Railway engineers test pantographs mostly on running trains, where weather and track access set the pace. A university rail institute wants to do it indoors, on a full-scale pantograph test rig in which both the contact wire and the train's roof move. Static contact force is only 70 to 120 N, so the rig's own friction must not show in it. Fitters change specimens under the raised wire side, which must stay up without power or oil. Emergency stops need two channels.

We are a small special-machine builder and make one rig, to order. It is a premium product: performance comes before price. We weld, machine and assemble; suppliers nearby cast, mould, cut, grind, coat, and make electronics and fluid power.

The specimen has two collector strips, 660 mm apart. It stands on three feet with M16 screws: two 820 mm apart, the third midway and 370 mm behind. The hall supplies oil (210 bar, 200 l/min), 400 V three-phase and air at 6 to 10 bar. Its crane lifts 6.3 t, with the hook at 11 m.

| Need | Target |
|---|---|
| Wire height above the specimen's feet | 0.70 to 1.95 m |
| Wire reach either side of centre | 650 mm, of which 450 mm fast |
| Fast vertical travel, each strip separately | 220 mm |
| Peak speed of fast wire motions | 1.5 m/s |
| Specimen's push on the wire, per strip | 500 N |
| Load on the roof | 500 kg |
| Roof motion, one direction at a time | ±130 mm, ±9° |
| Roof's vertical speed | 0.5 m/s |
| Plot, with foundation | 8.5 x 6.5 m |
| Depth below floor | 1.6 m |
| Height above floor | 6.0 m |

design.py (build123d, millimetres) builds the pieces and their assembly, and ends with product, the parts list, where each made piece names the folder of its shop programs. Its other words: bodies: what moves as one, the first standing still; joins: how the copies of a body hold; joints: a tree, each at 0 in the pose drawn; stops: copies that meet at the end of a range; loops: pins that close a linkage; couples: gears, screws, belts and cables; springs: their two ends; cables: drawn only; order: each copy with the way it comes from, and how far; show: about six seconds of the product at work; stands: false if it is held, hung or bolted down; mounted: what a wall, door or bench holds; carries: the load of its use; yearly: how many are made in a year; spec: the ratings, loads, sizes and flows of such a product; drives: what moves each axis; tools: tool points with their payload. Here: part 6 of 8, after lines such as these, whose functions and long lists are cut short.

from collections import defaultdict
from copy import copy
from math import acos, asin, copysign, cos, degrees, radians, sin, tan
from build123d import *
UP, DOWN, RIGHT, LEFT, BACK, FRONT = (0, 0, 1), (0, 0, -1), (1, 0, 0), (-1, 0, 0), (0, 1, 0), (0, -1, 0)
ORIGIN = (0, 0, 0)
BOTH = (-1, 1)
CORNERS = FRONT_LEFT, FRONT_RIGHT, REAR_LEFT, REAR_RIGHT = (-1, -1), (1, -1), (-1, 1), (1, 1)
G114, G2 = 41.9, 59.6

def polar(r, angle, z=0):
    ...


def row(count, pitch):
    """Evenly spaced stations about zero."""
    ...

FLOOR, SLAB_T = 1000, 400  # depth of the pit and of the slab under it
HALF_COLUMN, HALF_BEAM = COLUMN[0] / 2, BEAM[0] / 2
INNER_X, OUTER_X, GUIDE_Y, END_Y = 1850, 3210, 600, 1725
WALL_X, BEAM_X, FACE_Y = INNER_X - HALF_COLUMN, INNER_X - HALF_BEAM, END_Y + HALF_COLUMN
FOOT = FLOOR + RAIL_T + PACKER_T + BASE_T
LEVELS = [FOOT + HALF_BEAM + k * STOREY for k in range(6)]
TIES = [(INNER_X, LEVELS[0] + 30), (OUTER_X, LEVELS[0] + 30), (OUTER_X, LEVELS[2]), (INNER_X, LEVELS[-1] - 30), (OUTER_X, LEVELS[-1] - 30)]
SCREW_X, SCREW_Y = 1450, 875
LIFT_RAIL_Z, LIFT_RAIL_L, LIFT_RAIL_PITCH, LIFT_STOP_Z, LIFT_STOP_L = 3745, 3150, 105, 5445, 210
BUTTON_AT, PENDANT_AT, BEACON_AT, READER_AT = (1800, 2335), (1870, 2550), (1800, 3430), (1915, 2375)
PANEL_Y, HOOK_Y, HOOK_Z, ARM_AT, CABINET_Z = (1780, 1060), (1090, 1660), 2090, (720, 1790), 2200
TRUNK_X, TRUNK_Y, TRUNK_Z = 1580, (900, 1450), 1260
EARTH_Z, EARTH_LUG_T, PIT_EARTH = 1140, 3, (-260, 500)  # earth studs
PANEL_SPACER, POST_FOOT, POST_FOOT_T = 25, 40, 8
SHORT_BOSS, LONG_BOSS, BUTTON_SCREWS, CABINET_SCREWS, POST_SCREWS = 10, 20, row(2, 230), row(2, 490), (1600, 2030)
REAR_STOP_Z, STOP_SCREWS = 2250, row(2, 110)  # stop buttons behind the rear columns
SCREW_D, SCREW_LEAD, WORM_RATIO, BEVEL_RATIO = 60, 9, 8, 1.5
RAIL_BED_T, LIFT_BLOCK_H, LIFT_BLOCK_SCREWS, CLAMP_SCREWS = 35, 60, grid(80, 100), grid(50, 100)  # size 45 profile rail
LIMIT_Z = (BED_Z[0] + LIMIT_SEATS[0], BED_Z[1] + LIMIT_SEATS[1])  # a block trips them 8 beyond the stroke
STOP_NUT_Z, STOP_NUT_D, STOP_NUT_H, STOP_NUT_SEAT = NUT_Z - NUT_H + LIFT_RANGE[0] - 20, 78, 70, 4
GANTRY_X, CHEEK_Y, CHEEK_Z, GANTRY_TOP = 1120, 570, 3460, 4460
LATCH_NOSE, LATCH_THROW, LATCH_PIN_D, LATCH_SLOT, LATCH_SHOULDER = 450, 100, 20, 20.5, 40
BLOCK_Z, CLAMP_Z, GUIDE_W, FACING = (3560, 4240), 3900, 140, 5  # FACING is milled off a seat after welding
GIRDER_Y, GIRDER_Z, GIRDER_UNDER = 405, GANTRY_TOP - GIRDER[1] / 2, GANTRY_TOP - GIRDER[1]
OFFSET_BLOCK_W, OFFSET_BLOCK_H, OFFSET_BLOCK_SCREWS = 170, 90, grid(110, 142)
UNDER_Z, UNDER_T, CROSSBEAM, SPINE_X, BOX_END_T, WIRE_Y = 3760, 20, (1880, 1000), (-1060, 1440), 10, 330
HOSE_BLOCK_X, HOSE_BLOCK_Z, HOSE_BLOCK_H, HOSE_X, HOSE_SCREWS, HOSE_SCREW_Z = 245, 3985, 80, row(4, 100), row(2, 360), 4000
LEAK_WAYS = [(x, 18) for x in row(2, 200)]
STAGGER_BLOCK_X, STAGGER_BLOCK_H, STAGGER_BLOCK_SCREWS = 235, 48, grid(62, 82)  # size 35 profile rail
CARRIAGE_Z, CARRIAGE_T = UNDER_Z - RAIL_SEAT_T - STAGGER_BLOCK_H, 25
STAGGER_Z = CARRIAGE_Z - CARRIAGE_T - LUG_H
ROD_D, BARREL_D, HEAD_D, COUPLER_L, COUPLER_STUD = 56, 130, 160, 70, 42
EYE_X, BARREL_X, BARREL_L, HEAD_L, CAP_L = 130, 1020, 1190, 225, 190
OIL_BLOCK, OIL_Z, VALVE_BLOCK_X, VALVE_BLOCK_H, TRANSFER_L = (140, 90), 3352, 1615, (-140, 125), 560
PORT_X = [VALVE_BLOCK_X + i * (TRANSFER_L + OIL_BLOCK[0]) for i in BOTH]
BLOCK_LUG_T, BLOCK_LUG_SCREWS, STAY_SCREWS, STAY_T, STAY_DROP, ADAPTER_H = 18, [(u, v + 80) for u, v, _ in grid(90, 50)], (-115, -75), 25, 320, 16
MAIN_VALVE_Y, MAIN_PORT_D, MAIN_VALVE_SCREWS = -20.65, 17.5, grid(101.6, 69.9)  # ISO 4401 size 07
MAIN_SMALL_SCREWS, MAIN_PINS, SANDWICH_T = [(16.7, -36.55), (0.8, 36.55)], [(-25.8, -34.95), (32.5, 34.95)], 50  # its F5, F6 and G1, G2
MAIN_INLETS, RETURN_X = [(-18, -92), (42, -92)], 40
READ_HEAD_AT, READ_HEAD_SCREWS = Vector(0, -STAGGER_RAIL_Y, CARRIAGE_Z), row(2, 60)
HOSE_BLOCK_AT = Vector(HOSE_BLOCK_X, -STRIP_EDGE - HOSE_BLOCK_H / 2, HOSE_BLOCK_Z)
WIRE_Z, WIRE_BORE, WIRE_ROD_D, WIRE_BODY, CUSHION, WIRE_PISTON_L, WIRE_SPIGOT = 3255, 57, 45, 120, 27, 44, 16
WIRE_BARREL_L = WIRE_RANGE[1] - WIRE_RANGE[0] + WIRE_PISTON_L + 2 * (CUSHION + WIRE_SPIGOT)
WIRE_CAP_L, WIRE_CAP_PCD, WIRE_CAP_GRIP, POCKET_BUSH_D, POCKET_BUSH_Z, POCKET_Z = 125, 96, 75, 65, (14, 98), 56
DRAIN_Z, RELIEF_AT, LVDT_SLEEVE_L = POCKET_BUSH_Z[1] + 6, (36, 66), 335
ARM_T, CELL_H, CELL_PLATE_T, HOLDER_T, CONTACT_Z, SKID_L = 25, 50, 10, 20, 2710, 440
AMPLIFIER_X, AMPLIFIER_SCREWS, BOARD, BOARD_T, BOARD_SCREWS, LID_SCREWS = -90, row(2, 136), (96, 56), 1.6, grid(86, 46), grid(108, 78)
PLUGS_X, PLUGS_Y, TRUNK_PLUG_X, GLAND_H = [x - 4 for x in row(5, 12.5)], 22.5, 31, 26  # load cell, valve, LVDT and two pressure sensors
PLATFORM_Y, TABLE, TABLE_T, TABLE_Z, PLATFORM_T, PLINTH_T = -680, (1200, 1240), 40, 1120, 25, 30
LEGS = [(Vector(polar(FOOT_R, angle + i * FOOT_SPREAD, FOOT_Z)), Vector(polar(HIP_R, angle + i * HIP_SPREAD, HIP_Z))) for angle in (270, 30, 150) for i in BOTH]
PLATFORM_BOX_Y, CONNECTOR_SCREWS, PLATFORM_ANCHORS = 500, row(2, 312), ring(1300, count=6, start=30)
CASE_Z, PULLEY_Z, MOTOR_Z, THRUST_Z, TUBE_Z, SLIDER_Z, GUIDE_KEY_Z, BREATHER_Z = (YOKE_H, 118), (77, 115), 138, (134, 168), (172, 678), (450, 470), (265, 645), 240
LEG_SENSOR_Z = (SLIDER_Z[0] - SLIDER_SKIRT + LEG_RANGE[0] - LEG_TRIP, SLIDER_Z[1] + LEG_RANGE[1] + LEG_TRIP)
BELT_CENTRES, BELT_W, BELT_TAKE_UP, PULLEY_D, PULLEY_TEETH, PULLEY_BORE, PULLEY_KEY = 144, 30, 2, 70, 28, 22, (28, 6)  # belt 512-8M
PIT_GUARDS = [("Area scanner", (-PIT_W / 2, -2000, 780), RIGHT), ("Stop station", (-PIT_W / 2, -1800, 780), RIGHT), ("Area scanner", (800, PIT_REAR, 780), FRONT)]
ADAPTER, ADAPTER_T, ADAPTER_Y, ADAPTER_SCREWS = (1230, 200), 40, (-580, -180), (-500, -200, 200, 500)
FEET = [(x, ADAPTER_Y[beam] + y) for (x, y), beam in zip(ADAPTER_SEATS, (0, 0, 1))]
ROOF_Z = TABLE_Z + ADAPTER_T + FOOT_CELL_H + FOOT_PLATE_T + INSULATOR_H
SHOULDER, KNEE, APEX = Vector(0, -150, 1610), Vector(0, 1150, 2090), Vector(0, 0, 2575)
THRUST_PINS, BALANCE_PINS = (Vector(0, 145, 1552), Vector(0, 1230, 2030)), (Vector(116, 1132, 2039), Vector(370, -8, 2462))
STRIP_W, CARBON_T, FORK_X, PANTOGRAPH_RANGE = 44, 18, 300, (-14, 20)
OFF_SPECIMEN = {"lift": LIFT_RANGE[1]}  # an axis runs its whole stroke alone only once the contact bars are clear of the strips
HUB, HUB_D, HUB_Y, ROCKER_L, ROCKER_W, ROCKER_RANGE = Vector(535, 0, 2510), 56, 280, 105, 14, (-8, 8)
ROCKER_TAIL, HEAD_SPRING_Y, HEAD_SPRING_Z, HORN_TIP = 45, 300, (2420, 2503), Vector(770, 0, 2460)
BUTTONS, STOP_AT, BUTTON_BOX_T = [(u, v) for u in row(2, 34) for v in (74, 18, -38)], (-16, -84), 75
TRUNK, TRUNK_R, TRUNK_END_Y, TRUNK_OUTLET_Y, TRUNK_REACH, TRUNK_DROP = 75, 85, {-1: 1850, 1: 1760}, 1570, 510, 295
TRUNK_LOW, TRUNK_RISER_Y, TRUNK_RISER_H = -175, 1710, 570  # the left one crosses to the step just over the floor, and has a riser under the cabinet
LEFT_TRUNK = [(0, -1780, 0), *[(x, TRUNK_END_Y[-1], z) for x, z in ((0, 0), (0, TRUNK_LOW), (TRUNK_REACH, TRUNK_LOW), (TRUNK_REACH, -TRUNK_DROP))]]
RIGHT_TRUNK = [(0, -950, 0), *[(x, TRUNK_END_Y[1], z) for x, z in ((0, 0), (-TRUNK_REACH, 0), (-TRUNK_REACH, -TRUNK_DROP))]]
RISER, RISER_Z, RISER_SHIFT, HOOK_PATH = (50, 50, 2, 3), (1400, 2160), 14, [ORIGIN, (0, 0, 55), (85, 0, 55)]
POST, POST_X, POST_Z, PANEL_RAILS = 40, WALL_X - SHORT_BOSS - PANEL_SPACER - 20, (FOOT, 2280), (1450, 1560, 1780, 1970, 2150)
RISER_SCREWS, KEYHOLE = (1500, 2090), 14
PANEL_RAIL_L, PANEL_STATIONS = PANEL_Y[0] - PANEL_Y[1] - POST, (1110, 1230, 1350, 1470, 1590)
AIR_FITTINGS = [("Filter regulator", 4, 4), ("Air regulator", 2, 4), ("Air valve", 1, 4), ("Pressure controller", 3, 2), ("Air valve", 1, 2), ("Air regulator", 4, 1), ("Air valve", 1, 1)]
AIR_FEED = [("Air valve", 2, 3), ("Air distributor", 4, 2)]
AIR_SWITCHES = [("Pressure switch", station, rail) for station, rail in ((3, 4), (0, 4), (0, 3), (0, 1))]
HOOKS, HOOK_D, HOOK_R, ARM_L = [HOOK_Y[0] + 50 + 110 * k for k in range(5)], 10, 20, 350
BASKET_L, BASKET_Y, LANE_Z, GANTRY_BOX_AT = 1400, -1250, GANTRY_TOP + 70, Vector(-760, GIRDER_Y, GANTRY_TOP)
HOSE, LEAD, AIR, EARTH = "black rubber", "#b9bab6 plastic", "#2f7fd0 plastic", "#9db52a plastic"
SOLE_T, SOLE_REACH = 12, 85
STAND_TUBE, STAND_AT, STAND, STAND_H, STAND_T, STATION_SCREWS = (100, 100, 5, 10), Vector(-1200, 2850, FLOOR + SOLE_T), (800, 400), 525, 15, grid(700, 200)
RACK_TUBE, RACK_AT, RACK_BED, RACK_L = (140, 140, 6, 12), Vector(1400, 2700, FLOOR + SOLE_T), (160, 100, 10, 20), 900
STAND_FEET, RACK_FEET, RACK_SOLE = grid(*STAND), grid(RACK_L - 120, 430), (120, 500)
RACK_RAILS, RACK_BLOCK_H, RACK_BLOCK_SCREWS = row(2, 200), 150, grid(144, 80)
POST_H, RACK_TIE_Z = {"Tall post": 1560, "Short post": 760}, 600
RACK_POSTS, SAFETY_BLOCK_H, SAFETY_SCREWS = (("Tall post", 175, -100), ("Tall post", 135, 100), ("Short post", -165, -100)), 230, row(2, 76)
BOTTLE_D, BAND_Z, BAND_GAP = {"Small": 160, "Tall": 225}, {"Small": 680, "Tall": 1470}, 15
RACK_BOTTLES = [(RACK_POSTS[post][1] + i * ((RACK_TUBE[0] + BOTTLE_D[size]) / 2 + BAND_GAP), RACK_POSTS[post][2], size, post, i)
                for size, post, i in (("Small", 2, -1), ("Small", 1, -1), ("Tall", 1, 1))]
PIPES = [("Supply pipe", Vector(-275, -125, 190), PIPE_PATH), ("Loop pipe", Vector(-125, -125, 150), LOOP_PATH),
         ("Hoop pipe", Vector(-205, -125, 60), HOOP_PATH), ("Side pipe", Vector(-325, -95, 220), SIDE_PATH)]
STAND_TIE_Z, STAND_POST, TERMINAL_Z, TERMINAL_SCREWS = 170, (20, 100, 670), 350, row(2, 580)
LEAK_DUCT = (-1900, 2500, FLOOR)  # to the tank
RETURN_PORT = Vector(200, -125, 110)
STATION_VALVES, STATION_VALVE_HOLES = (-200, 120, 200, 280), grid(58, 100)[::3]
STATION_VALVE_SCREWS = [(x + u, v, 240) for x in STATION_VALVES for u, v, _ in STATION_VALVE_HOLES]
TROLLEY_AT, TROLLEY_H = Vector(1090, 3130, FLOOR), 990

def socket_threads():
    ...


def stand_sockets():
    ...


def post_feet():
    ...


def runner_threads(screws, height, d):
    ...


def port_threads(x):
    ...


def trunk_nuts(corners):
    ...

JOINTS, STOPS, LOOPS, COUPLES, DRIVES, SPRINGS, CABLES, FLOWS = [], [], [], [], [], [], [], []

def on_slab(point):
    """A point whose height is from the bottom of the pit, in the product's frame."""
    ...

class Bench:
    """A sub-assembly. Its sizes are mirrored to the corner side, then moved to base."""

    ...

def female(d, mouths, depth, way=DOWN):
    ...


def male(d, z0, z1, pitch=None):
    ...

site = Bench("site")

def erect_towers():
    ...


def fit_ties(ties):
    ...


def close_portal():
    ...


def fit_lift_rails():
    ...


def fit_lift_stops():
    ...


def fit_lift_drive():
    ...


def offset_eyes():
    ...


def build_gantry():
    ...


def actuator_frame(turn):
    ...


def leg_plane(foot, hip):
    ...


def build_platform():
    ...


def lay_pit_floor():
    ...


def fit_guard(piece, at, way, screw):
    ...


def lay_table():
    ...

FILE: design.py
def spring_head():
    """Two bows ride on the levers of two sprung rockers, so that they bounce and roll on the head."""
    head, names = site.on("collector"), []
    for y in row(2, 2 * WIRE_Y):
        names.append(head.place("Collector bow", (0, y, CONTACT_Z)))
        names.append(head.place("Carbon strip", (0, y, CONTACT_Z), glue=names[-1]))
    for i, body in zip(BOTH, ("left rocker", "right rocker")):
        here = site.on(body).corner((i, 1))
        rocker = here.place("Head rocker", HUB)
        names += [rocker, here.place("Head horn", HORN_TIP, body="collector")]
        for j in BOTH:
            names += [here.place(piece, HUB + (x, j * (WIRE_Y + 16), 0), (0, j, 0)) for piece, x in (("Rocker cap", 0), ("Pin cap", -ROCKER_L))]
            low, high = (Vector(HUB.X + ROCKER_TAIL, j * HEAD_SPRING_Y, z) for z in HEAD_SPRING_Z)
            names.append(here.place("Head spring", low, body="head"))
            SPRINGS.append({"copy": names[-1], "from": ["head", on_slab(here.spot(low))], "to": [body, on_slab(here.spot(high))]})
        here.joint(body, "hinge", "head", body, HUB, BACK, range=ROCKER_RANGE, after=OFF_SPECIMEN)
        STOPS.extend({"joint": body, "at": at, "between": [rocker, "Pantograph head-1"]} for at in ROCKER_RANGE)
    pin = HUB.X - ROCKER_L
    site.joint("collector", "hinge", "left rocker", "collector", (-pin, 0, HUB.Z), BACK)
    LOOPS.append({"between": ["collector", "right rocker"], "type": "slot", "at": on_slab((pin, 0, HUB.Z)), "axis": BACK, "along": RIGHT})
    return names


def mount_specimen():
    parts = {"Pantograph base": "platform", "Pantograph box": "platform", "Lower arm": "lower arm", "Upper arm": "upper arm",
             "Thrust rod": "thrust rod", "Balance rod": "balance rod", "Pantograph head": "head"}
    names = [site.place(piece, body=body) for piece, body in parts.items()]
    front, table = ADAPTER_Y[0], site.on("platform")
    names += [table.place("Base terminal", (i * 142, front - 35, ROOF_Z + 25), x=(i, 0, 0)) for i in BOTH]
    names += [table.place("Base stud", at, FRONT) for at in [(0, front - 60, ROOF_Z + 145), (-70, front - 60, ROOF_Z + 60), *[(i * 130, front - 50, ROOF_Z + z) for i in BOTH for z in (50, 90)]]]
    names.append(table.place("Base air pipe", (0, front - 60, ROOF_Z + 100)))
    site.step(names + spring_head(), FRONT, 60)
    site.bolts(16, 30, [(*at, ROOF_Z + 12) for at in FEET], body="platform", sunk=400)
    raised = {"range": PANTOGRAPH_RANGE, "after": OFF_SPECIMEN, "holds_by": "load"}  # by the air in its cylinder
    for name, on, moves, at in (("pantograph", "platform", "lower arm", SHOULDER), ("pantograph knee", "lower arm", "upper arm", KNEE), ("pantograph head", "upper arm", "head", APEX),
                                ("thrust rod", "platform", "thrust rod", THRUST_PINS[0]), ("balance rod", "lower arm", "balance rod", BALANCE_PINS[0])):
        site.joint(name, "hinge", on, moves, at, RIGHT, **(raised if name == "pantograph" else {}))
    LOOPS.append({"between": ["thrust rod", "upper arm"], "at": on_slab(THRUST_PINS[1]), "axis": RIGHT})
    LOOPS.append({"between": ["balance rod", "head"], "at": on_slab(BALANCE_PINS[1]), "axis": RIGHT})


def boss_screw(bench, at, way):
    """The screw through the 8 mm foot of a fitting that stands on a boss."""
    bench.screws(8, 16, [Vector(point) + Vector(way) * 8 for point in at], way)

def fit_controls():
    face = -FACE_Y - SHORT_BOSS
    box = site.on("frame", Plane((-BUTTON_AT[0], face, BUTTON_AT[1]), RIGHT, FRONT).location)
    keys = [box.place("Start button" if k == 4 else "Push button", (*at, BUTTON_BOX_T)) for k, at in enumerate(BUTTONS)]
    box.step([box.place("Button box"), *keys, *[box.place(piece, (*STOP_AT, BUTTON_BOX_T)) for piece in ("Stop button", "Stop collar")]])
    boss_screw(box, [(0, v, 0) for v in BUTTON_SCREWS], UP)
    hand = site.on("frame", Plane((PENDANT_AT[0], face, PENDANT_AT[1]), RIGHT, FRONT).location)
    peg = hand.put("Cap screw M8x12", (0, 0, 3.2), travel=20)
    # It hangs on the screw by a keyhole and is lifted off by hand.
    terminal = [hand.place("Pendant", rests=peg), hand.place("Pendant stop", (0, 45, 20), BACK), hand.place("Pendant bezel", (0, 0, 42)), hand.place("Pendant display", (0, 0, 43))]
    hand.lead(terminal, (0, KEYHOLE, 0), (0, 0, 100))
    wall, left, right = WALL_X - SHORT_BOSS, site.corner(FRONT_LEFT), site.corner(FRONT_RIGHT)
    for piece, at, way in (("Key reader", (-READER_AT[0], face, READER_AT[1]), FRONT), ("Beacon", (-wall, -BEACON_AT[0], BEACON_AT[1]), RIGHT)):
        site.put(piece, at, way)
        boss_screw(site, [at], way)
    for x in row(2, 2 * INNER_X):
        fit_guard("Stop station", (x, -face, REAR_STOP_Z), BACK, 16)
    site.put("Junction cabinet", (-wall, END_Y, CABINET_Z), RIGHT)
    boss_screw(site, [(-wall, END_Y, CABINET_Z + dz) for dz in CABINET_SCREWS], RIGHT)
    hooks = Bench("hook rail", side=FRONT_RIGHT)
    strip = hooks.put("Hook rail", (wall, 0, HOOK_Z), LEFT)
    hooks.many("Cable hook", [(wall - 8, y, HOOK_Z) for y in HOOKS], LEFT, UP, weld=strip)
    right.take(hooks, LEFT, 200)
    boss_screw(right, [(wall, y, HOOK_Z) for y in HOOK_Y], LEFT)
    right.put("Arm stud", (WALL_X - 31, *ARM_AT), LEFT)
    right.put("Cable arm", (wall, *ARM_AT), LEFT, DOWN)
    right.put("Cable eye", (wall - ARM_L + 15, ARM_AT[0], ARM_AT[1] - POST / 2), DOWN)

    site.put("Cable basket", (BEAM_X, BASKET_Y, LEVELS[0] + HALF_BEAM), way=RIGHT, travel=1500, rests=[f"{beam}-{len(LEVELS) + 1}" for beam in ("Side beam", "Skew beam")])

    panel = Bench("air panel", side=FRONT_LEFT)
    panel.put("Panel post", (POST_X, PANEL_Y[1], POST_Z[0]))
    panel.many("Panel rail", [(POST_X, PANEL_Y[1] + 20, z) for z in PANEL_RAILS], BACK)
    panel.put("Panel post", (POST_X, PANEL_Y[0], POST_Z[0]), way=BACK)
    for y, j in zip(reversed(PANEL_Y), BOTH):
        panel.screws(8, 50, [(POST_X, y + j * 12, z) for z in PANEL_RAILS], (0, j, 0))
    panel.put("Riser duct", (POST_X + RISER_SHIFT, PANEL_Y[0] + 20 + RISER[0] / 2, RISER_Z[0]), x=BACK, way=BACK)
    panel.screws(6, 25, [(POST_X, PANEL_Y[0] + 20 + RISER[2], z) for z in RISER_SCREWS], BACK)
    for piece, station, rail in AIR_FITTINGS + AIR_FEED + AIR_SWITCHES:
        fitting = panel.on("frame", Plane((20 - POST_X, -PANEL_STATIONS[station], PANEL_RAILS[rail]), BACK, RIGHT).location).corner(REAR_RIGHT)
        case = fitting.unit(dict.fromkeys([piece, "Air silencer"] if piece == "Pressure controller" else [piece]))
        if piece == "Pressure switch":
            case.append(fitting.place("Switch display", glue=case[0]))
        fitting.screws(6, 30, [(0, 0, 10)], sunk=800)
        if piece.endswith("regulator"):
            fitting.put("Regulator knob", (0, 35, 85), BACK, travel=30)
            fitting.put("Air gauge", (0, 0, 130))
    left.take(panel, UP, 70, then=[(-300, 0, 0)])
    fixings = [(PANEL_Y[0], POST_SCREWS[0]), *[(y, POST_SCREWS[1]) for y in PANEL_Y]]
    for y, z in fixings:
        left.lead([left.place("Panel spacer", (wall, y, z), LEFT)], (0, -60, 0) if y == PANEL_Y[0] else (0, 0, 280), (-300, 0, 0))
    left.screws(8, 65, [(POST_X - 12, y, z) for y, z in fixings], LEFT, sunk=800)
    for y, j in zip(post_feet(), BOTH):
        face = y - j * POST_FOOT
        left.put("Post foot", (POST_X, face, FOOT), x=(0, j, 0), travel=70)
        left.screws(8, 30, [(POST_X, face + j * POST_FOOT_T, FOOT + POST_FOOT)], (0, j, 0))
        left.screws(8, 20, [(POST_X, y, FOOT + POST_FOOT_T)])
    for i, piece, corners in ((-1, "Left trunking", LEFT_TRUNK), (1, "Right trunking", RIGHT_TRUNK)):
        site.lead([site.place(piece, (i * TRUNK_X, 0, TRUNK_Z + TRUNK / 2))], (0, 0, 10), (-i * 200, 0, 0))
        site.screws(6, 16, [(i * TRUNK_X, y, TRUNK_Z - 8) for _, y, _ in trunk_nuts(corners)], DOWN, sunk=20, then=[(-i * 200, 0, 0)])


def stand_supply():
    stand, top = Bench("valve stand", base=Pos(STAND_AT)), STAND_H + STAND_TUBE[0] + STAND_T
    deck = stand.put("Stand top", (0, 0, top - STAND_T))
    for y in row(2, STAND[1]):
        rail = stand.put("Stand rail", (-(STAND[0] + STAND_TUBE[0]) / 2, y, STAND_H + STAND_TUBE[0] / 2), RIGHT, way=DOWN, weld=deck)
        legs = [stand.put("Stand leg", (x, y, 0), way=DOWN, weld=rail) for x in row(2, STAND[0])]
        stand.put("Stand tie", ((STAND_TUBE[0] - STAND[0]) / 2, y, STAND_TIE_Z), RIGHT, UP, way=DOWN, weld=legs)
        for x, leg in zip(row(2, STAND[0]), legs):
            stand.put("Sole plate", (x, y, -SOLE_T), x=(x, 0, 0), way=DOWN, weld=leg)
        stand.put("Lifting eye", ((STAND[0] + STAND_TUBE[0]) / 2, y - STAND_TUBE[1] / 2, STAND_H + 45), FRONT, DOWN, way=RIGHT, weld=rail)
    post = Vector(STAND[0] / 2 + 10, -STAND[1] / 4, top)
    stand.put("Stand post", post, RIGHT, UP, way=UP, weld=deck)
    stand.put("Terminal box", post + (STAND_POST[0], 0, TERMINAL_Z), RIGHT, UP)
    stand.screws(8, 20, [post + (STAND_POST[0] + 8, 0, TERMINAL_Z + u) for u in TERMINAL_SCREWS], RIGHT)
    station = stand.put("Station block", (0, 0, top))
    stand.screws(12, 30, [(u, v, top + 15) for u, v, _ in STATION_SCREWS])
    stand.many("Station valve", [(x, 0, top + 240) for x in STATION_VALVES])
    stand.screws(8, 110, [(x, y, top + z + 90) for x, y, z in STATION_VALVE_SCREWS])
    stand.put("Wire accumulator", (0, 0, top + 240))
    stand.put("Valve cap", (0, 0, top + 455))
    for piece, port, path in PIPES:
        stand.put(piece, port + (0, 0, top), way=-Vector(path[0]), crimp=station)  # cutting rings under union nuts
    site.take(stand)
    rack, top = Bench("accumulator rack", base=Pos(RACK_AT)), RACK_BED[1]
    soles = rack.many("Rack sole", [(x, 0, -SOLE_T) for x, _, _ in RACK_FEET[::2]])
    beds = {y: rack.put("Rack bed", (-RACK_L / 2, y, top / 2), RIGHT, way=UP, weld=soles) for y in RACK_RAILS}
    posts = [rack.put(piece, (x, y, top), weld=beds[y]) for piece, x, y in RACK_POSTS]
    for post, (piece, x, y) in zip(posts, RACK_POSTS):
        rack.put("Lifting eye", (x, y - RACK_TUBE[1] / 2, top + POST_H[piece]), FRONT, way=UP, weld=post)
    rack.put("Rack tie", (x + RACK_TUBE[0] / 2, y, top + RACK_TIE_Z), RIGHT, UP, way=FRONT, weld=posts[::2])
    for x, y, size, post, i in RACK_BOTTLES:
        seat = top + RACK_BLOCK_H
        rack.put("Rack block", (x, y, top), travel=1700)
        rack.screws(8, 30, [(x + u, y + v, top + 20) for u, v, _ in RACK_BLOCK_SCREWS])
        rack.put("Large safety block" if size == "Tall" else "Safety block", (x, y, seat), travel=1500)
        rack.screws(10, 140, [(x + u, y, seat + 130) for u in SAFETY_SCREWS], sunk=1200)
        band = rack.put(f"{size} band", (x, y, top + BAND_Z[size]), x=(i, 0, 0), travel=1000, weld=posts[post])
        rack.put(f"{size} accumulator", (x, y, seat + SAFETY_BLOCK_H), travel=1300, clamp=band)
    site.take(rack)
    site.bolts(16, 40, [(x, y, z + SOLE_T) for x, y, z in stand_sockets()])
    site.put("Trolley", TROLLEY_AT, rests="Foundation-1")
    site.put("Monitor", TROLLEY_AT + (0, 0, TROLLEY_H), rests="Trolley-1")


def via(body, *points, base=Location()):
    return [[body, on_slab(Plane(base).from_local_coords(tuple(point)))] for point in points]


def cable(d, finish, *stretches):
    """Where it lies along a body it is tied to it; ties, clips and plugs are left out"""
    CABLES.append({"d": d, "finish": finish, "through": [point for stretch in stretches for point in stretch]})


def over_the_lift(lane):
    """One lane of the service loop that hangs between the left towers, from the gantry's top to behind the portal."""
    y, x = 175 - 50 * lane, -2250 - 50 * lane
    return (via("gantry", (-500, y, LANE_Z), (-1400, y, LANE_Z - 10), (-1650, y, 4280), (-1700, y, 3750))
            + via("frame", (-1950, y, 3000), (x, y, 3350), (x, y + 20, 3900), (x, 500, 4020), (x, 1500, 4020), (x, 1850, 4010), (x, 2150, 3800), (x, 2400, 2600)))


def over_the_offset(x, y, lane):
    """From a riser in front of the girder, a rolling bend that takes up the crossbeam's travel."""
    home = 175 - 50 * lane
    return (via("crossbeam", (x, y, GANTRY_TOP), (x + 70, y + 15, LANE_Z + 130))
            + via("gantry", (x + 380, (2 * y + home) / 3, LANE_Z + 180), (x + 420, home - 70, LANE_Z + 90), (x + 220, home, LANE_Z + 10), (-150, home, LANE_Z)))


def round_the_end_beam(y, lane):
    """From the stagger's valve block, a bight between the right towers that takes up the crossbeam's travel."""
    home = 175 - 50 * lane
    return via("gantry", (1980, y, 3850), (1900, y, 4180), (1620, y, 4450), (1380, (y + home) / 2, LANE_Z), (1000, home, LANE_Z))


def run_hoses():
    """Between hose block and actuators the hoses hang free, each 400 longer at least than its straight span at either end of the stagger."""
    drops = [[(55, -690, 3620), (5, -890, 3400), (-25, -920, 3150), (-45, -800, 3050), (-58, -690, 3130), (-62, -610, 3212), (-62, -520, 3225)],
             [(145, -690, 3620), (80, -890, 3420), (60, -920, 3170), (60, -800, 3070), (62, -690, 3155), (62, -610, 3242), (62, -520, 3255)],
             [(315, -640, 3500), (335, -660, 3220), (340, -520, 2990), (325, -200, 2895), (285, 150, 2885), (220, 480, 2880), (130, 760, 2900), (75, 860, 3060), (62, 760, 3200), (62, 620, 3224), (62, 520, 3225)],
             [(390, -630, 3500), (385, -640, 3200), (385, -500, 2960), (370, -200, 2860), (330, 170, 2850), (230, 540, 2840), (70, 820, 2840), (-45, 900, 3030), (-62, 780, 3225), (-62, 620, 3254), (-62, 520, 3255)]]
    feeds = []
    for k, (x, drop) in enumerate(zip(HOSE_X, drops)):
        at = HOSE_BLOCK_AT + (x, 0, 0)
        cable(30, HOSE, via("crossbeam", at - (0, 0, 215), at - (0, 10, 270)), via("carriage", *drop))
        feeds.append(via("crossbeam", at + (0, 0, 120), at + (0, 0, 300)) + over_the_offset(at.X, at.Y, 7 - k))
    for k, (u, v) in enumerate(MAIN_INLETS):
        x, z = VALVE_BLOCK_X - u, OIL_Z + v
        feeds.append(via("crossbeam", (x, 93, z), (x, 200, z - 5), (x, 310, z + 20), (x + 20, 385, z + 120), (x + 60, 370, z + 270)) + round_the_end_beam(340 - 50 * k, 1 + k))
    for k, feed in enumerate(feeds):
        port = STAND_AT + (-325, 80 * (k % 3 - 1), 720 + 100 * (k // 3))
        cable(30 if k < 4 else 38, HOSE, feed, over_the_lift(7 - k if k < 4 else k - 3), via("frame", port + (-600, -100, 250), port + (-200, 0, 10), port))
    filter_outlets = {1: [(-62, -123, 3541), (-56, -116, 3578), (-10, -85, 3598), (55, -58, 3595), (108, -22, 3572)], -1: [(-62, -123, 3541), (-66, -118, 3578), (-95, -85, 3600), (-128, -45, 3580)]}
    for turn, hand in ((0, 1), (180, -1)):  # from the filter on P to the hydrostatic bearings, and from the upper drain to the tee on the lower one
        for i in BOTH:
            z = WIRE_Z + i * (WIRE_BARREL_L / 2 + POCKET_Z)
            down = [*[(135, -20, 3430), (135, -20, 3150)] * (i < 0), (128, -8, z + 28), (102, 0, z + 2), (74, 0, z)]
            cable(8, HOSE, via("carriage", *[(x, y + 5 * i, height) for x, y, height in filter_outlets[hand]], *[(hand * x, y, height) for x, y, height in down], base=actuator_frame(turn)))
        half = [(74, 0), (125, 3), (178, 70), (190, 200)]
        cable(12, HOSE, via("carriage", *[(hand * max(x, 86 - 12 * i), 0, WIRE_Z + i * (WIRE_BARREL_L / 2 + DRAIN_Z - z)) for i in BOTH for x, z in half[::-i]], base=actuator_frame(turn)))
    tee = WIRE_Z - WIRE_BARREL_L / 2 - DRAIN_Z
    leaks = [[(190, -600, 3560), (270, -700, 3300), (290, -690, 3030), (290, -550, 2880), (270, -300, 2860), (210, -150, 2900), (115, -190, 2955), (88, -255, tee), (86, 22 - WIRE_Y, tee)],
             [(420, -600, 3520), (430, -620, 3200), (430, -470, 2940), (410, -200, 2900), (300, 30, 2945), (130, 170, tee), (88, 250, tee), (86, WIRE_Y - 22, tee)]]
    for k, (way, drop) in enumerate(zip(LEAK_WAYS, leaks)):  # leak oil, 2.5 l/min from each actuator, runs to the tank apart from T and under 1 bar
        at = HOSE_BLOCK_AT + way
        cable(14, HOSE, via("crossbeam", at - (0, 0, 200), at - (0, 6, 255)), via("carriage", *drop))
        cable(22, HOSE, via("crossbeam", at + (0, 0, 96), at + (0, 0, 300)), over_the_offset(at.X, at.Y, -2 - k), over_the_lift(-2 - k),
              via("frame", Vector(LEAK_DUCT) + (20 * k - 10, 0, 400), Vector(LEAK_DUCT) + (20 * k - 10, 0, 12)))


def run_gantry_cables():
    box, port = Vector(AMPLIFIER_X, 0, CARRIAGE_Z - CARRIAGE_T - GLAND_H), Vector(-EYE_X, 0, STAGGER_Z)
    for name, turn, j in (("front", 0, -1), ("rear", 180, 1)):
        base = actuator_frame(turn)

        def home(plug):
            dx, dz, _ = polar(10, 180 + 72 * plug)
            return via("carriage", *[port + (dx, j * y, dz) for y in (235, 190, 150)], *[box + (PLUGS_X[plug], j * y, z) for y, z in ((100, -12), (68, 0), (50, 0), (34, 0), (PLUGS_Y, 8))])

        behind = via("carriage", (110, 235, 3450), (-60, 235, 3480)) if turn else []
        cable(6, LEAD, via("carriage", (-217, -105, WIRE_Z), (-270, -100, 3290), (-260, -60, 3420), base=base), behind, home(1))
        cable(5, LEAD, via("carriage", (-17, 0, 3925), (-60, 0, 3900), (-75, 0, 3760), (-100, 20, 3620), base=base), behind, home(2))
        cable(5, LEAD, via("carriage", (-18, -105, 3467), (-20, -100, 3540), (-75, -55, 3580), (-120, 20, 3550), base=base), behind, home(3))
        cable(5, LEAD, via("carriage", (-18, -105, 3043), (-25, -98, 3000), (-70, -40, 3000), (-150, -32, 3060), (-170, -25, 3160), (-160, 20, 3400), base=base), behind, home(4))
        bight = [(-j * x, y, z) for x, y, z in ((190, 60, 2890), (50, 90, 2930), (-130, 80, 2990), (-180, 70, 3150), (-170, 70, 3400))]  # free for stroke and cushions
        cable(5, LEAD, via(f"{name} rod", (-j * 28, 0, 2803), (-j * 110, 20, 2803), base=base), via("carriage", *bight, base=base), home(0))
    cable(12, LEAD, via("carriage", box + (TRUNK_PLUG_X, 0, 6), box + (48, 0, 0), box + (62, 0, 0), box + (76, 0, 0), box + (115, -25, -15), (115, -120, 3565), (EYE_X, -190, STAGGER_Z), (160, -270, 3530), (330, -300, 3300), (450, -400, 3050), (490, -560, 3200)),
          via("crossbeam", (465, -560, 3750), (470, -560, 4200)), over_the_offset(470, -560, 3), over_the_lift(3), via("frame", (-2000, 2250, 1800), (-1620, 1900, 1800), (-1600, 1860, 1975)))
    cable(8, LEAD, via("carriage", READ_HEAD_AT + (45, 0, 9), READ_HEAD_AT + (90, -12, 9), (115, -200, 3712), (150, -275, 3640), (200, -290, 3520), (345, -295, 3310), (465, -395, 3060), (505, -560, 3200)),
          via("crossbeam", (480, -560, 3750), (485, -560, 4200)), over_the_offset(485, -560, 0), over_the_lift(0), via("frame", (-1980, 2220, 1830), (-1570, 1900, 1830), (-1560, 1860, 1975)))
    plug = Vector(VALVE_BLOCK_X + 60, 195 + SANDWICH_T, OIL_Z + MAIN_VALVE_Y)
    cable(8, LEAD, via("crossbeam", plug, plug + (40, 10, 10), plug + (90, 120, 130)), round_the_end_beam(385, -1), over_the_lift(-1),
          via("frame", (-1960, 2200, 1850), (-1550, 1900, 1850), (-1545, 1860, 1975)))
    for lane, d, finish in ((8, 12, LEAD), (9, 8, AIR)):  # for the latch switches and the rail clamps
        x = 20 * lane - 1830
        cable(d, finish, via("gantry", GANTRY_BOX_AT + (140, 300 - 35 * lane, 60), GANTRY_BOX_AT + (330, 280 - 35 * lane, 130), (-300, 260 - 50 * lane, LANE_Z + 60)), over_the_lift(lane),
              via("frame", (-2050, 2280, 1770), (x, 1900, 1770), (x, 1860, 1975)))
    plug = offset_eyes()[0] + (310, 165, 110)
    cable(14, HOSE, via("gantry", plug, plug + (0, 0, 130), plug + (180, -120, 220), (-330, -220, LANE_Z + 70)), over_the_lift(10), via("frame", (-2080, 2300, 1740), (-1635, 1900, 1740), (-1635, 1860, 1975)))
    for side in CORNERS:
        here, gland = site.corner(side), GANTRY_BOX_AT + (side[0] * 70, side[1] * 25, 110)
        for d, finish, points in ((6, LEAD, [(1195, 687, 3933), (1200, 690, 4050), (1225, 665, 4440), (1240, 520, 4500)]),
                                  (8, AIR, [(1600, 540, CLAMP_Z), (1595, 490, 3930), (1500, 450, 4400), (1350, 420, 4495)])):
            cable(d, finish, via("gantry", *map(here.spot, points), (side[0] * 1000, side[1] * GIRDER_Y, LANE_Z + 60), gland + (side[0] * 60, 0, 90), gland))


def trunk_bends(side):
    """From a trunking's straight run round its bends and down through the step."""
    corners = [Vector(at) + (side * TRUNK_X, 0, TRUNK_Z + TRUNK / 2) for at in (RIGHT_TRUNK if side > 0 else LEFT_TRUNK)]
    points = []
    for before, corner, beyond in zip(corners, corners[1:], corners[2:]):
        back, on = (before - corner).normalized(), (beyond - corner).normalized()
        points += [corner + back * (TRUNK_R - 10), corner + (back + on) * (0.3 * TRUNK_R), corner + on * (TRUNK_R - 10)]
    x, y, _ = corners[-1]
    return [*points, (x, y, FLOOR - 30), (x - side * 150, y, FLOOR - 130)]


def outlet(side):
    """Up the left trunking's riser into the junction cabinet."""
    z = TRUNK_Z + TRUNK / 2
    return [*trunk_bends(-1)[::-1] * (side > 0), (-TRUNK_X, TRUNK_RISER_Y + 40 * side, z), *[(-TRUNK_X, TRUNK_RISER_Y, w) for w in (z + 50, 1500, 1975)]]


def to_cabinet(side, start):
    """Along a trunking to the junction cabinet; the right one leads under the step to the left one."""
    return [*[(side * TRUNK_X, y, TRUNK_Z + TRUNK / 2) for y in (*range(start, 1500, 200), 1550, 1630)], *trunk_bends(1) * (side > 0), *outlet(side)]


def run_frame_cables():
    port = STAND_AT + RETURN_PORT + (0, 0, STAND_H + STAND_TUBE[0] + STAND_T)
    cable(50, "#3a2420 rubber", via("frame", port, port - (0, 90, 10), port - (0, 205, 110), *[port - (0, 240, drop) for drop in (280, 500, 760)]))  # back to the tank
    gland = STAND_AT + (STAND[0] / 2 + 140, -STAND[1] / 4, STAND_H + STAND_TUBE[0] + STAND_T + TERMINAL_Z - 270)
    for k, x in enumerate(STATION_VALVES):
        solenoid = STAND_AT + (x, 110, STAND_H + STAND_TUBE[0] + STAND_T + 348)
        cable(6, LEAD, via("frame", solenoid, solenoid + (10, 70, -10), gland + (-40, 280, 40), gland + (0, 100 + 25 * k, -120), gland + (0, 25 * k, 0)))
    cable(12, LEAD, via("frame", gland - (0, 60, 0), gland - (0, 70, 200), (-670, 2600, 1100), (-720, 2470, 1030), (-950, 2440, 1012), (-1300, 2430, 1012), (-1550, 2400, 1022), (-1700, 2330, 1090), (-1690, 2150, 1500), (-1530, 1920, 1830), (-1530, 1860, 1975)))
    for k, (x, y, size, _, _) in enumerate(RACK_BOTTLES):  # each accumulator to the valve station
        start, end, lane = RACK_AT + (x, y + 45, RACK_BED[1] + RACK_BLOCK_H + 65), STAND_AT + (80 * (k - 1), 125, 740), 2830 + 38 * k
        d, r = (46, 280) if size == "Tall" else (30, 180)
        bend = [start + (-r, 0, 0) + polar(r, angle) for angle in range(0, 91, 30)]
        cable(d, HOSE, via("frame", *bend, (700, start.Y + r, 1325), (100, lane, 1330 - 45 * k),
                           (-400, lane, 1330 - 45 * k), (-900, lane, 1330 - 45 * k), end + (30, 90, -410), end + (0, 270, -220), end + (0, 170, -20), end))
    stud = Vector(*PIT_EARTH) + (28, PLATFORM_Y, PLINTH_T + 4)
    cable(7, EARTH, via("frame", stud, stud + (40, 0, 12), stud + (60, 0, 50), stud + (92, 0, 60)))
    cable(18, HOSE, via("frame", (420, 65, 6380), (420, 220, 6330), (300, 800, 6135), (0, 1060, 6075), (-1300, 1070, 5975), (-1640, 1200, 5675), (-1670, 1480, 5175), (-1670, 1500, 4000), (-1670, 1500, 2800), (-1620, 1590, 2550), (-1620, 1600, 2425)))
    cable(10, LEAD, via("frame", (-1800, -1920, 2186), (-1830, -1920, 2100), (-1790, -1920, 2040), (-1740, -1915, 2110), (-1700, -1890, 2210), (-1664, -1835, 2190), (-1662, -1830, 2050),
                        (-1662, -1830, 1420), (-1640, -1860, 1320), (-1590, -1830, 1298), (-1580, -1700, 1298), *to_cabinet(-1, -1500)))
    cable(6, LEAD, via("frame", (-1949, -1897, 2265), (-1940, -1900, 2150), (-1860, -1915, 2130), (-1810, -1920, 2186)))
    cable(6, LEAD, via("frame", (-1660, -1771, 3475), (-1670, -1680, 3460), (-1685, -1560, 3400), (-1800, -1500, 3330), (-2030, -1400, 3200), *[(-2040, -1380, z) for z in (2950, 2300, 1700)],
                       (-1950, -1390, 1450), (-1720, -1400, 1395), (-1620, -1330, 1395), (-1590, -950, 1400), (-TRUNK_X, -860, TRUNK_Z + TRUNK), *to_cabinet(-1, -810)))
    coil = [(1682 - 1.5 * k, -HOOKS[4] + 105 * sin(radians(45 * k)), 2000 - 105 * cos(radians(45 * k))) for k in range(2, 23)]
    cable(10, "#3a3836 rubber", via("frame", (1870, -1905, 2325), (1850, -1905, 2150), (1870, -1900, 1500), (1800, -1920, 1200), (1650, -1930, 1150), (1600, -1750, 1200), (1640, -1480, 1600), *coil,
                                    (1600, -1600, 1650), (1520, -1560, 1200), (1500, -1200, 1150), (1570, -1020, 1290), (1580, -900, 1298), *to_cabinet(1, -700)))
    for side in CORNERS:
        here = site.corner(side)
        cable(6, HOSE, via("frame", *map(here.spot, [(SCREW_X, SCREW_Y, 2138), (1455, 880, 2090), (1500, 900, 2040), (1560, 900, 1950), (1640, 900, 1800), (1590, 860, 1450), (TRUNK_X, 860, TRUNK_Z + TRUNK)]),
                           *to_cabinet(side[0], side[1] * 860 + 50)))
        cable(7, EARTH, via("frame", *map(here.spot, [(1686, GUIDE_Y + 28, EARTH_Z), (1675, 700, 1150), (1660, 790, 1250), (1640, 845, 1410), (1590, 860, 1410), (TRUNK_X, 860, TRUNK_Z + TRUNK)]),
                            *to_cabinet(side[0], side[1] * 860 + 50)))
        for k, z in enumerate(LIMIT_Z if side[1] > 0 else ()):
            cable(6, LEAD, via("frame", *map(here.spot, [(1655, 532, z), (1658, 490 - 10 * k, z - 40), (1660, 480 - 10 * k, z - 120), (1660, 480 - 10 * k, z - 300), (1660, 480 - 10 * k, 1900), (1660, 480 - 10 * k, 1700), (1590, 480, 1450), (TRUNK_X, 480, TRUNK_Z + TRUNK)]),
                               *to_cabinet(side[0], 530)))
    for n, ends in enumerate(LEGS, 1):
        plane, socket = leg_plane(*ends), Vector(row(6, 40)[n - 1], PLATFORM_Y + PLATFORM_BOX_Y - 60, 90)
        plug, floor = Vector(0, -BELT_CENTRES - 95, MOTOR_Z + 85), Vector(0, PLATFORM_Y, 50) + Vector(ends[0].X, ends[0].Y) * 0.3
        cable(14, "orange rubber", via(f"leg {n}", plug, plug - (0, 60, 0), base=plane.location), via("frame", floor, socket - (0, 120, 10), socket))
        for k, z in enumerate(LEG_SENSOR_Z, 1):
            lift = (0, 0, 16 * k)
            cable(5, LEAD, via(f"leg {n}", (0, 76, z), (10, 100, z), (55, 70, z - 30), (75, 0, 230), (90, -BELT_CENTRES, 220), plug + (40, -60, 0), base=plane.location),
                  via("frame", floor + lift, socket - (0, 120, 10) + lift, socket + lift))
    for _, (x, y, z), way in PIT_GUARDS:  # along the pit's walls to the left trunking
        start = Vector(x, y, z - 42) + Vector(way) * 30
        wall = [*[(start.X, v, 600) for v in range(y + 200, 1500, 400)], (-1050, 1680, 620), (-880, 1750, 740)] * (way == RIGHT)
        cable(8, LEAD, via("frame", start, start - (0, 0, 90), *wall, *outlet(1)))
    for i, home in ((-1, [(-1750, 1925, 1850), (-1660, 1900, 1850), (-1655, 1860, 1975)]),
                    (1, [(1780, 1925, 1700), (1660, 1880, 1550), (1590, 1590, 1450), (TRUNK_X, TRUNK_OUTLET_Y, TRUNK_Z + TRUNK), *to_cabinet(1, TRUNK_OUTLET_Y)])):
        cable(8, LEAD, via("frame", *[(i * (INNER_X - 30), FACE_Y + 45, REAR_STOP_Z - drop) for drop in (40, 200)], *home))
    # from the foot cells and the specimen, under the arm and through the right tower; the blue one is its air
    sources = [(x + 55, y, TABLE_Z + ADAPTER_T + 18) for x, y in FEET] + [(300 + 20 * k, ADAPTER_Y[0] - 160, ROOF_Z - 60) for k in range(5)]
    for k, source in enumerate(sources):
        dy, dz, _ = polar(15, 45 * k)
        start = Vector(source)
        lead = [start + (70, -30, 0), (start.X / 3 + 150, -800, 1200)] if k < 3 else [start + (0, -70, -20), start + (30, -150, -220)]
        slack = [(950, -1090, 1030), (1160, -980, 1160), (1200, -780, 1520), (1270, -725, 1660), (1355, -720, 1671), (1430, -760, 1620), (1470, -1000, 1340), (1470, -1200, 1300 - 25 * k),
                 (1580, -1250, 1370), (1720, -1250, 1410), (2200, -1250, 1405), (BEAM_X + BASKET_L - 4, -1250, 1405)]
        cable(8, AIR if k == 7 else LEAD, via("platform", start, *lead, (480, -1060 + dy, 1165 + dz), (620, -1100 + dy, 1150 + dz)), via("frame", *[(x, y + dy, z + dz) for x, y, z in slack]))


def run_air():
    """Filter, main valve and distributor feed three lines, each with its regulator, dump valve and pressure switch: rail clamps, the specimen's cylinder and its dropping device."""
    def behind(fitting, side=1):
        """From a fitting's side, between the rails to the back of the panel."""
        _, station, rail = (AIR_FITTINGS + AIR_FEED + AIR_SWITCHES)[fitting]
        return [Vector(x - POST_X, (side * y if station else -y) - PANEL_STATIONS[station], PANEL_RAILS[rail] + z) for x, y, z in ((60, 22, 0), (58, 54, -10), (30, 60, -50), (-25, 60, -55), (-40, 60, -70), (-40, 60, -85))]

    def down(side):
        return [(side * 1590, -900, 1460), (side * TRUNK_X, -860, TRUNK_Z + TRUNK), *to_cabinet(side, -810)]

    for source, fed in ((0, 7), (7, 8), (8, 1), (1, 2), (8, 3), (3, 4), (8, 5), (5, 6), (0, 9), (2, 10), (4, 11), (6, 12)):
        cable(8, AIR, via("frame", *behind(source, -1), *behind(fed)[::-1]))
    # The lab's air, the three lines and the leads of valves and switches meet the gantry's and the specimen's on the junction cabinet's plug panel.
    for d, finish, fittings in ((10, AIR, [0]), (8, AIR, [2, 4, 6]), (6, LEAD, [2, 3, 4, 6, 7, 9, 10, 11, 12])):
        for fitting in fittings:
            cable(d, finish, via("frame", *behind(fitting), *[(-40 - POST_X, y, 1440) for y in (-1110, -1020)], *down(-1)))
    cable(8, AIR, via("frame", *[(x, BASKET_Y + 30, 1425) for x in (BEAM_X + BASKET_L - 4, 2200, 1720)], (1610, -1120, 1460), *down(1)))


def run_cables():
    run_hoses()
    run_gantry_cables()
    run_frame_cables()
    run_air()


site.put("Foundation")
build_platform()
lay_pit_floor()
erect_towers()
fit_ties(TIES[:3])
fit_lift_rails()
site.take(build_gantry(), UP, 3200)
fit_lift_stops()
fit_ties(TIES[3:])
close_portal()
fit_lift_drive()
fit_controls()
stand_supply()
lay_table()
mount_specimen()
run_cables()

# ---------------------------------------------------------------- materials, finishes and bought units
S355, C45, ALLOY, ALU, BRONZE = "structural steel S355", "steel C45", "alloy steel 42CrMo4", "aluminium 6061-T6", "phosphor bronze"
HARD, SHAFTING, IRON, PROFILE, NBR = "bearing steel 100Cr6", "hardened shaft steel", "cast iron", "aluminium 6063-T6", "rubber NBR"
GREY, YELLOW, BLUE, BLACK, DARK, RED = "#bfc0bb paint", "#e9c81f paint", "#1b2c6e paint", "#1d1d1f paint", "#393a3a paint", "#b5281f paint"
JACK = "worm gearbox screw jack 100 kN, 8:1, with turning lead screw Tr60 x 9 and travelling nut"
BEVEL_BOX = "bevel gearbox 1.5:1 with through shaft, on a foot"
REVERSE_BOX = "bevel gearbox 1.5:1 with through shaft, on a foot, crown wheel on the other side"
LIFT_MOTOR = "brake motor IEC 132 S, 400 V 5.5 kW 1450 rpm, with multiturn absolute encoder"
LIFT_GUIDE = f"profile rail guide size 45 x {LIFT_RAIL_L} with two flanged blocks"
FOOT_BEARING = "cylindrical roller bearing NU 208, greased"
STAGGER_GUIDE = "preloaded profile rail guide size 35 x 2120 with long blocks"
OFFSET_GUIDE = "preloaded profile rail guide size 65 x 2160 with three long flanged blocks"
OFFSET_DRIVE = "electric cylinder 20 kN, 150 kN static, stroke 540, with self-locking screw Tr50 x 8, 400 V 0.75 kW brake gearmotor, limit switches and absolute encoder"
STAGGER_CYLINDER = "foot-mounted hydraulic servo cylinder 80/56 x 1060, 350 bar series, with low-friction seals and pressure-limited cushions"
STAGGER_EYE = "heavy rod end, bore 30, shank M30 x 2, 138 kN static"
ROD_END = "wide-angle rod end, bore 17, shank M30 x 2"
STROKE_SENSOR = "LVDT position sensor 300 mm with moving sleeve, 0.25%, 24 V"
AMPLIFIER_BOX = "flanged die-cast enclosure 120 x 90 x 39 with lid and glands"
CARDAN = "universal joint with needle bearings, 20 kN, foot and flange yokes"
LEG_MOTOR = "fan-cooled servo motor, flange 130, 400 V, 22 N m continuous (33 peak) at 3000 rpm, with 36 N m brake, thermistor and multiturn absolute encoder"
THRUST_BEARING = "matched pair of sealed angular contact bearings 7305, 25 x 62 x 34"
BALL_SCREW = "preloaded ball screw 32 x 10, dynamic rating 50 kN, with machined end and nose nut"
PANTOGRAPH = "single-arm railway pantograph with air cylinder (the specimen)"
BUTTON_BOX = "control station with six 22 mm buttons and two-channel emergency stop, 24 V"
STOP_STATION = "two-channel emergency stop station, 24 V"
PENDANT = "hand terminal with display, 24 keys and emergency stop, 24 V"
VALVE_STATION = "hydraulic service manifold 315 bar, 630 l/min from its accumulator port to its outlets, with a relief valve set to 230 bar"
REGULATOR = "air filter regulator 10 bar with gauge"
PRESSURE_CONTROLLER = "proportional air pressure controller 24 V with silencer"
PRESSURE_SWITCH = "air pressure switch 10 bar with display, 24 V"
FOUNDATION_GRAMS = 86_300_000


def made(folder, material, finish, **more):
    return {"folder": folder, "material": material, "finish": finish, **more}


def bought(name, material, finish, grams, **more):
    return {"bought": name, "material": material, "finish": finish, "grams": grams, **more}


PIECES = {
    "Foundation": bought("ready-mixed concrete C35/45, cast in place, with drilled and bonded anchor sockets", "concrete", "#77746c paint", FOUNDATION_GRAMS, threads=socket_threads()),
    "Base rail": made("base_rail", S355, GREY),
    "Packer": made("packer", S355, GREY),
    "Base plate": made("base_plate", S355, GREY),
    "Column": made("column", S355, GREY),
    "Column cap": made("column_cap", S355, GREY),
    "Side beam": made("side_beam", S355, GREY),
    "Rung beam": made("rung_beam", S355, GREY),
    "Skew beam": made("skew_beam", S355, GREY),
    "Side brace": made("side_brace", S355, GREY),
    "Rung brace": made("rung_brace", S355, GREY),
    "Flange pad": made("flange_pad", S355, GREY),
    "Beam flange": made("beam_flange", S355, GREY),
    "Beam shim": made("beam_shim", S355, "zinc steel"),
    "Portal beam": made("portal_beam", S355, GREY),
    "Sign board": made("sign_board", "aluminium 5052-H32", "white paint"),
    "Tie": made("tie", S355, GREY),
    "Tie pad": made("tie_pad", S355, GREY),
    "Tie flange": made("tie_flange", S355, GREY),
    "Tie shim": made("tie_shim", S355, "zinc steel"),
    "Shipping pad": made("shipping_pad", S355, GREY),
    "Pad cover": made("pad_cover", S355, BLACK),
    "Rail pad": made("rail_pad", S355, GREY),
    "Latch keeper": made("latch_keeper", S355, GREY),

    "Bracket pad": made("bracket_pad", S355, GREY),
    "Short boss": made("short_boss", S355, GREY),
    "Long boss": made("long_boss", S355, GREY),
    "Trunking bracket": made("trunking_bracket", S355, GREY),
    "Bracket back": made("bracket_back", S355, GREY),
    "Bracket rib": made("bracket_rib", S355, GREY),
    "Bracket front": made("bracket_front", S355, GREY),
    "Bearing leg": made("bearing_leg", S355, DARK),
    "Bearing plate": made("bearing_plate", S355, DARK),
    "Bearing pot": made("bearing_pot", C45, "blackened steel"),
    "Foot bearing outer": bought(FOOT_BEARING, HARD, "chrome", 230),
    "Foot bearing inner": bought(FOOT_BEARING, HARD, "chrome", 140),
    "Turn sensor": bought("on-axis magnetic rotation monitor M12 with its magnet, 24 V", "brass C360", "chrome", 30, threads=male(12, 0, -30)),
    "Bellows": bought("screw bellows 120, 350 to 2500 long, coated fabric on spring-wire rings", "rubber CR", "black rubber", 3200),
    "Rail bed": made("rail_bed", S355, GREY),
    "Bed resin": bought("pourable epoxy chocking resin", "epoxy resin", "#3a3a3a plastic", 1100),
    "Jacking screw": {"bought": "ISO4026 M10x30"},
    "Lift stop": made("lift_stop", S355, GREY),
    "Lift rail": bought(LIFT_GUIDE, HARD, "chrome", 32000),
    "Lift block": bought(LIFT_GUIDE, HARD, "chrome", 3300, threads=runner_threads(LIFT_BLOCK_SCREWS, LIFT_BLOCK_H, 12)),
    "Rail clamp": bought("spring-applied rail clamp size 45, released by air at 6 bar", C45, "blackened steel", 2600, threads=runner_threads(CLAMP_SCREWS, LIFT_BLOCK_H, 12)),
    "Limit switch": bought("two-channel inductive safety sensor, range 8 mm, 24 V", "zinc", BLACK, 190),
    "Jack beam": made("jack_beam", S355, GREY),
    "Beam cap": made("beam_cap", S355, GREY),
    "Jack pad": made("jack_pad", S355, GREY),
    "Motor deck": made("motor_deck", S355, GREY),
    "Jack case": bought(JACK, IRON, BLUE, 30000),
    "Jack lid": bought(JACK, IRON, BLUE, 3500),
    "Jack worm": bought(JACK, ALLOY, "steel", 2200),
    "Lift screw": bought(JACK, C45, "steel", 87000),
    "Lift nut": bought(JACK, BRONZE, DARK, 13000),
    "Stop nut": bought(JACK, C45, "steel", 1000, threads=female(6, [(STOP_NUT_D / 2, 0, -STOP_NUT_H / 2)], (STOP_NUT_D - SCREW_D) / 2, LEFT)),
    "Bevel case": bought(BEVEL_BOX, IRON, BLUE, 22000),
    "Bevel output": bought(BEVEL_BOX, ALLOY, "steel", 1900),
    "Bevel input": bought(BEVEL_BOX, ALLOY, "steel", 860),
    "Reverse bevel case": bought(REVERSE_BOX, IRON, BLUE, 22000),
    "Reverse bevel output": bought(REVERSE_BOX, ALLOY, "steel", 1900),
    "Reverse bevel input": bought(REVERSE_BOX, ALLOY, "steel", 860),
    "Line shaft": made("line_shaft", C45, "zinc steel"),
    "Cross shaft": made("cross_shaft", C45, "zinc steel"),
    "Shaft key": bought("parallel key DIN 6885 A 8 x 7 x 32", C45, "steel", 13),
    "Jaw coupling": bought("jaw coupling size 28 with keyed clamp hubs 30/30", ALU, "aluminium", 560),
    "Motor coupling": bought("jaw coupling size 28 with keyed clamp hubs 30/38", ALU, "aluminium", 520),
    "Lift motor": bought(LIFT_MOTOR, IRON, BLUE, 68000),
    "Lift motor shaft": bought(LIFT_MOTOR, C45, "steel", 3600),
    "End beam": made("end_beam", S355, YELLOW),
    "Girder": made("girder", S355, YELLOW),
    "Spine": made("spine", S355, YELLOW),
    "Spine cap": made("spine_cap", S355, YELLOW),
    "Face box": made("face_box", S355, YELLOW),
    "Box end": made("box_end", S355, YELLOW),
    "Under plate": made("under_plate", S355, YELLOW),
    "Rail seat": made("rail_seat", S355, YELLOW),
    "Face strip": made("face_strip", S355, YELLOW),
    "Keeper strip": made("keeper_strip", S355, DARK),
    "Block plate": made("block_plate", S355, DARK),
    "Offset seat": made("offset_seat", S355, YELLOW),
    "Rail strip": made("rail_strip", S355, DARK),
    "Rail stop": made("rail_stop", S355, DARK),
    "Offset rail": bought(OFFSET_GUIDE, HARD, "chrome", 45700),
    "Gantry gusset": made("gantry_gusset", S355, YELLOW),
    "Buffer block": made("buffer_block", S355, YELLOW),
    "Rubber buffer": bought("rubber buffer 50 x 45 with M10 stud", "rubber NR", "black rubber", 130, threads=male(10, 0, -18)),
    "Cheek": made("cheek", S355, YELLOW),
    "Cheek wing": made("cheek_wing", S355, YELLOW),
    "Wing gusset": made("wing_gusset", S355, YELLOW),
    "Slide plate": made("slide_plate", S355, BLACK),
    "Guide plate": made("guide_plate", S355, BLACK),
    "Latch plate": made("latch_plate", S355, YELLOW),
    "Latch bar": made("latch_bar", S355, BLACK),
    "Switch post": made("switch_post", S355, BLACK),
    "Latch bolt": bought("shoulder screw ISO 7379 - 20 x 40 with M16 thread, class 12.9", ALLOY, "zinc steel", 205, threads=male(16, -LATCH_SHOULDER, -LATCH_SHOULDER - 22)),
    "Latch washer": bought("thrust washer 20.5 x 40 x 2", BRONZE, "bronze", 16),
    "Latch spring": bought("curved spring washer 20.5 x 36 x 0.5, free height 4.2, 40 N at 3", "spring steel", "steel", 2.7, flexible=True),
    "Latch handle": bought("bridge handle 112 mm", "PA6", "black plastic", 55),
    "Latch switch": bought("inductive position sensor, range 15 mm, 24 V", "zinc", "#7d8794 paint", 260),
    "Nut foot": made("nut_foot", S355, YELLOW),
    "Nut shelf": made("nut_shelf", S355, YELLOW),
    "Nut rib": made("nut_rib", S355, YELLOW),
    "Nut gusset": made("nut_gusset", S355, YELLOW),
    "Nut housing": made("nut_housing", S355, DARK),
    "Nut cover": made("nut_cover", S355, DARK),
    "Stagger rail": bought(STAGGER_GUIDE, HARD, "chrome", 13000),
    "Stagger block": bought(STAGGER_GUIDE, HARD, "blackened steel", 2000, threads=runner_threads(STAGGER_BLOCK_SCREWS, STAGGER_BLOCK_H, 10)),
    "Face block": bought(OFFSET_GUIDE, HARD, "chrome", 12900, threads=female(16, [(u, v, OFFSET_BLOCK_H) for u, v, _ in OFFSET_BLOCK_SCREWS], 25)),
    "Offset cylinder": bought(OFFSET_DRIVE, IRON, DARK, 78000),
    "Offset ram": bought(OFFSET_DRIVE, C45, "chrome", 16000),
    "Drive pad": made("drive_pad", S355, YELLOW),
    "Drive lug": made("drive_lug", S355, YELLOW),
    "Hose block": made("hose_block", S355, DARK),
    "Hose coupling": bought("flat-face quick coupling ISO 16028 with M22 x 1.5 stud", C45, "zinc steel", 1400, threads=male(22, 0, -14)),
    "Leak coupling": bought("straight-through quick coupling without valves, with M14 x 1.5 stud", C45, "zinc steel", 560, threads=male(14, 0, -10)),
    "Hose union": bought("24 degree cone union with M22 x 1.5 stud", C45, "zinc steel", 150, threads=male(22, 0, -14)),
    "Large union": bought("24 degree cone union with M33 x 2 stud", C45, "zinc steel", 390, threads=male(33, 0, -18)),
    "Small union": bought("24 degree cone union with M14 x 1.5 stud", C45, "zinc steel", 45, threads=male(14, 0, -10)),
    "Drain tee": bought("adjustable 24 degree cone run tee with M14 x 1.5 stud", C45, "zinc steel", 105, threads=male(14, 0, -10)),
    "Port plug": bought("sealing plug M14 x 1.5", C45, "zinc steel", 18, threads=male(14, 0, -10)),
    "Gallery plug": bought("sealing plug M22 x 1.5", C45, "zinc steel", 55, threads=male(22, 0, -14)),
    "Stagger barrel": bought(STAGGER_CYLINDER, S355, BLUE, 175000, threads=[thread for x in PORT_X for thread in female(10, port_threads(x), 20, LEFT)]),
    "Saddle plate": made("saddle_plate", S355, YELLOW),
    "Saddle web": made("saddle_web", S355, YELLOW),
    "Stagger rod": bought(STAGGER_CYLINDER, SHAFTING, "chrome", 26000, threads=female(COUPLER_STUD, [ORIGIN], 50, UP)),
    "Rod coupler": bought("backlash-free self-aligning rod coupler M42 x 2 to M30 x 2, 150 kN", ALLOY, "blackened steel", 3000,
                          threads=male(COUPLER_STUD, COUPLER_L, COUPLER_L + 45) + female(30, [ORIGIN], 36, UP)),
    "Port block": made("port_block", S355, DARK),
    "Transfer tube": made("transfer_tube", S355, BLACK),
    "Valve block": made("valve_block", S355, DARK),
    "Stagger valve": bought("servo-proportional valve ISO 4401-07, 350 bar, 250 l/min at a drop of 10 bar, 24 V, with internal pilot and its own amplifier", IRON, DARK, 11000),
    "Port relief": bought("sandwich relief valve ISO 4401-07, A and B to T, 350 bar, set to 250", IRON, DARK, 5200),
    "Bottle adapter": bought("adapter M33 x 2 to G 1 1/4, 400 bar", C45, "zinc steel", 440, threads=male(33, 0, -18) + male(G114, ADAPTER_H, ADAPTER_H + 20)),
    "Bottle stay": made("bottle_stay", S355, DARK),
    "Servo valve": bought("two-stage servo valve ISO 10372-04, 315 bar, 63 l/min at a drop of 70 bar, 40 mA", ALU, DARK, 1100),
    "Stagger accumulator": bought("bladder accumulator 4 l, 330 bar, port G 1 1/4", ALLOY, BLUE, 14000, threads=female(G114, [ORIGIN], 28, UP)),
    "Read head": bought("absolute read head for the scale in a profile rail, SSI, 24 V", ALU, BLACK, 140, threads=female(6, [(u, 0, 0) for u in READ_HEAD_SCREWS], 13, UP)),
    "Quill O-ring": {"bought": "ORING 27x3"},
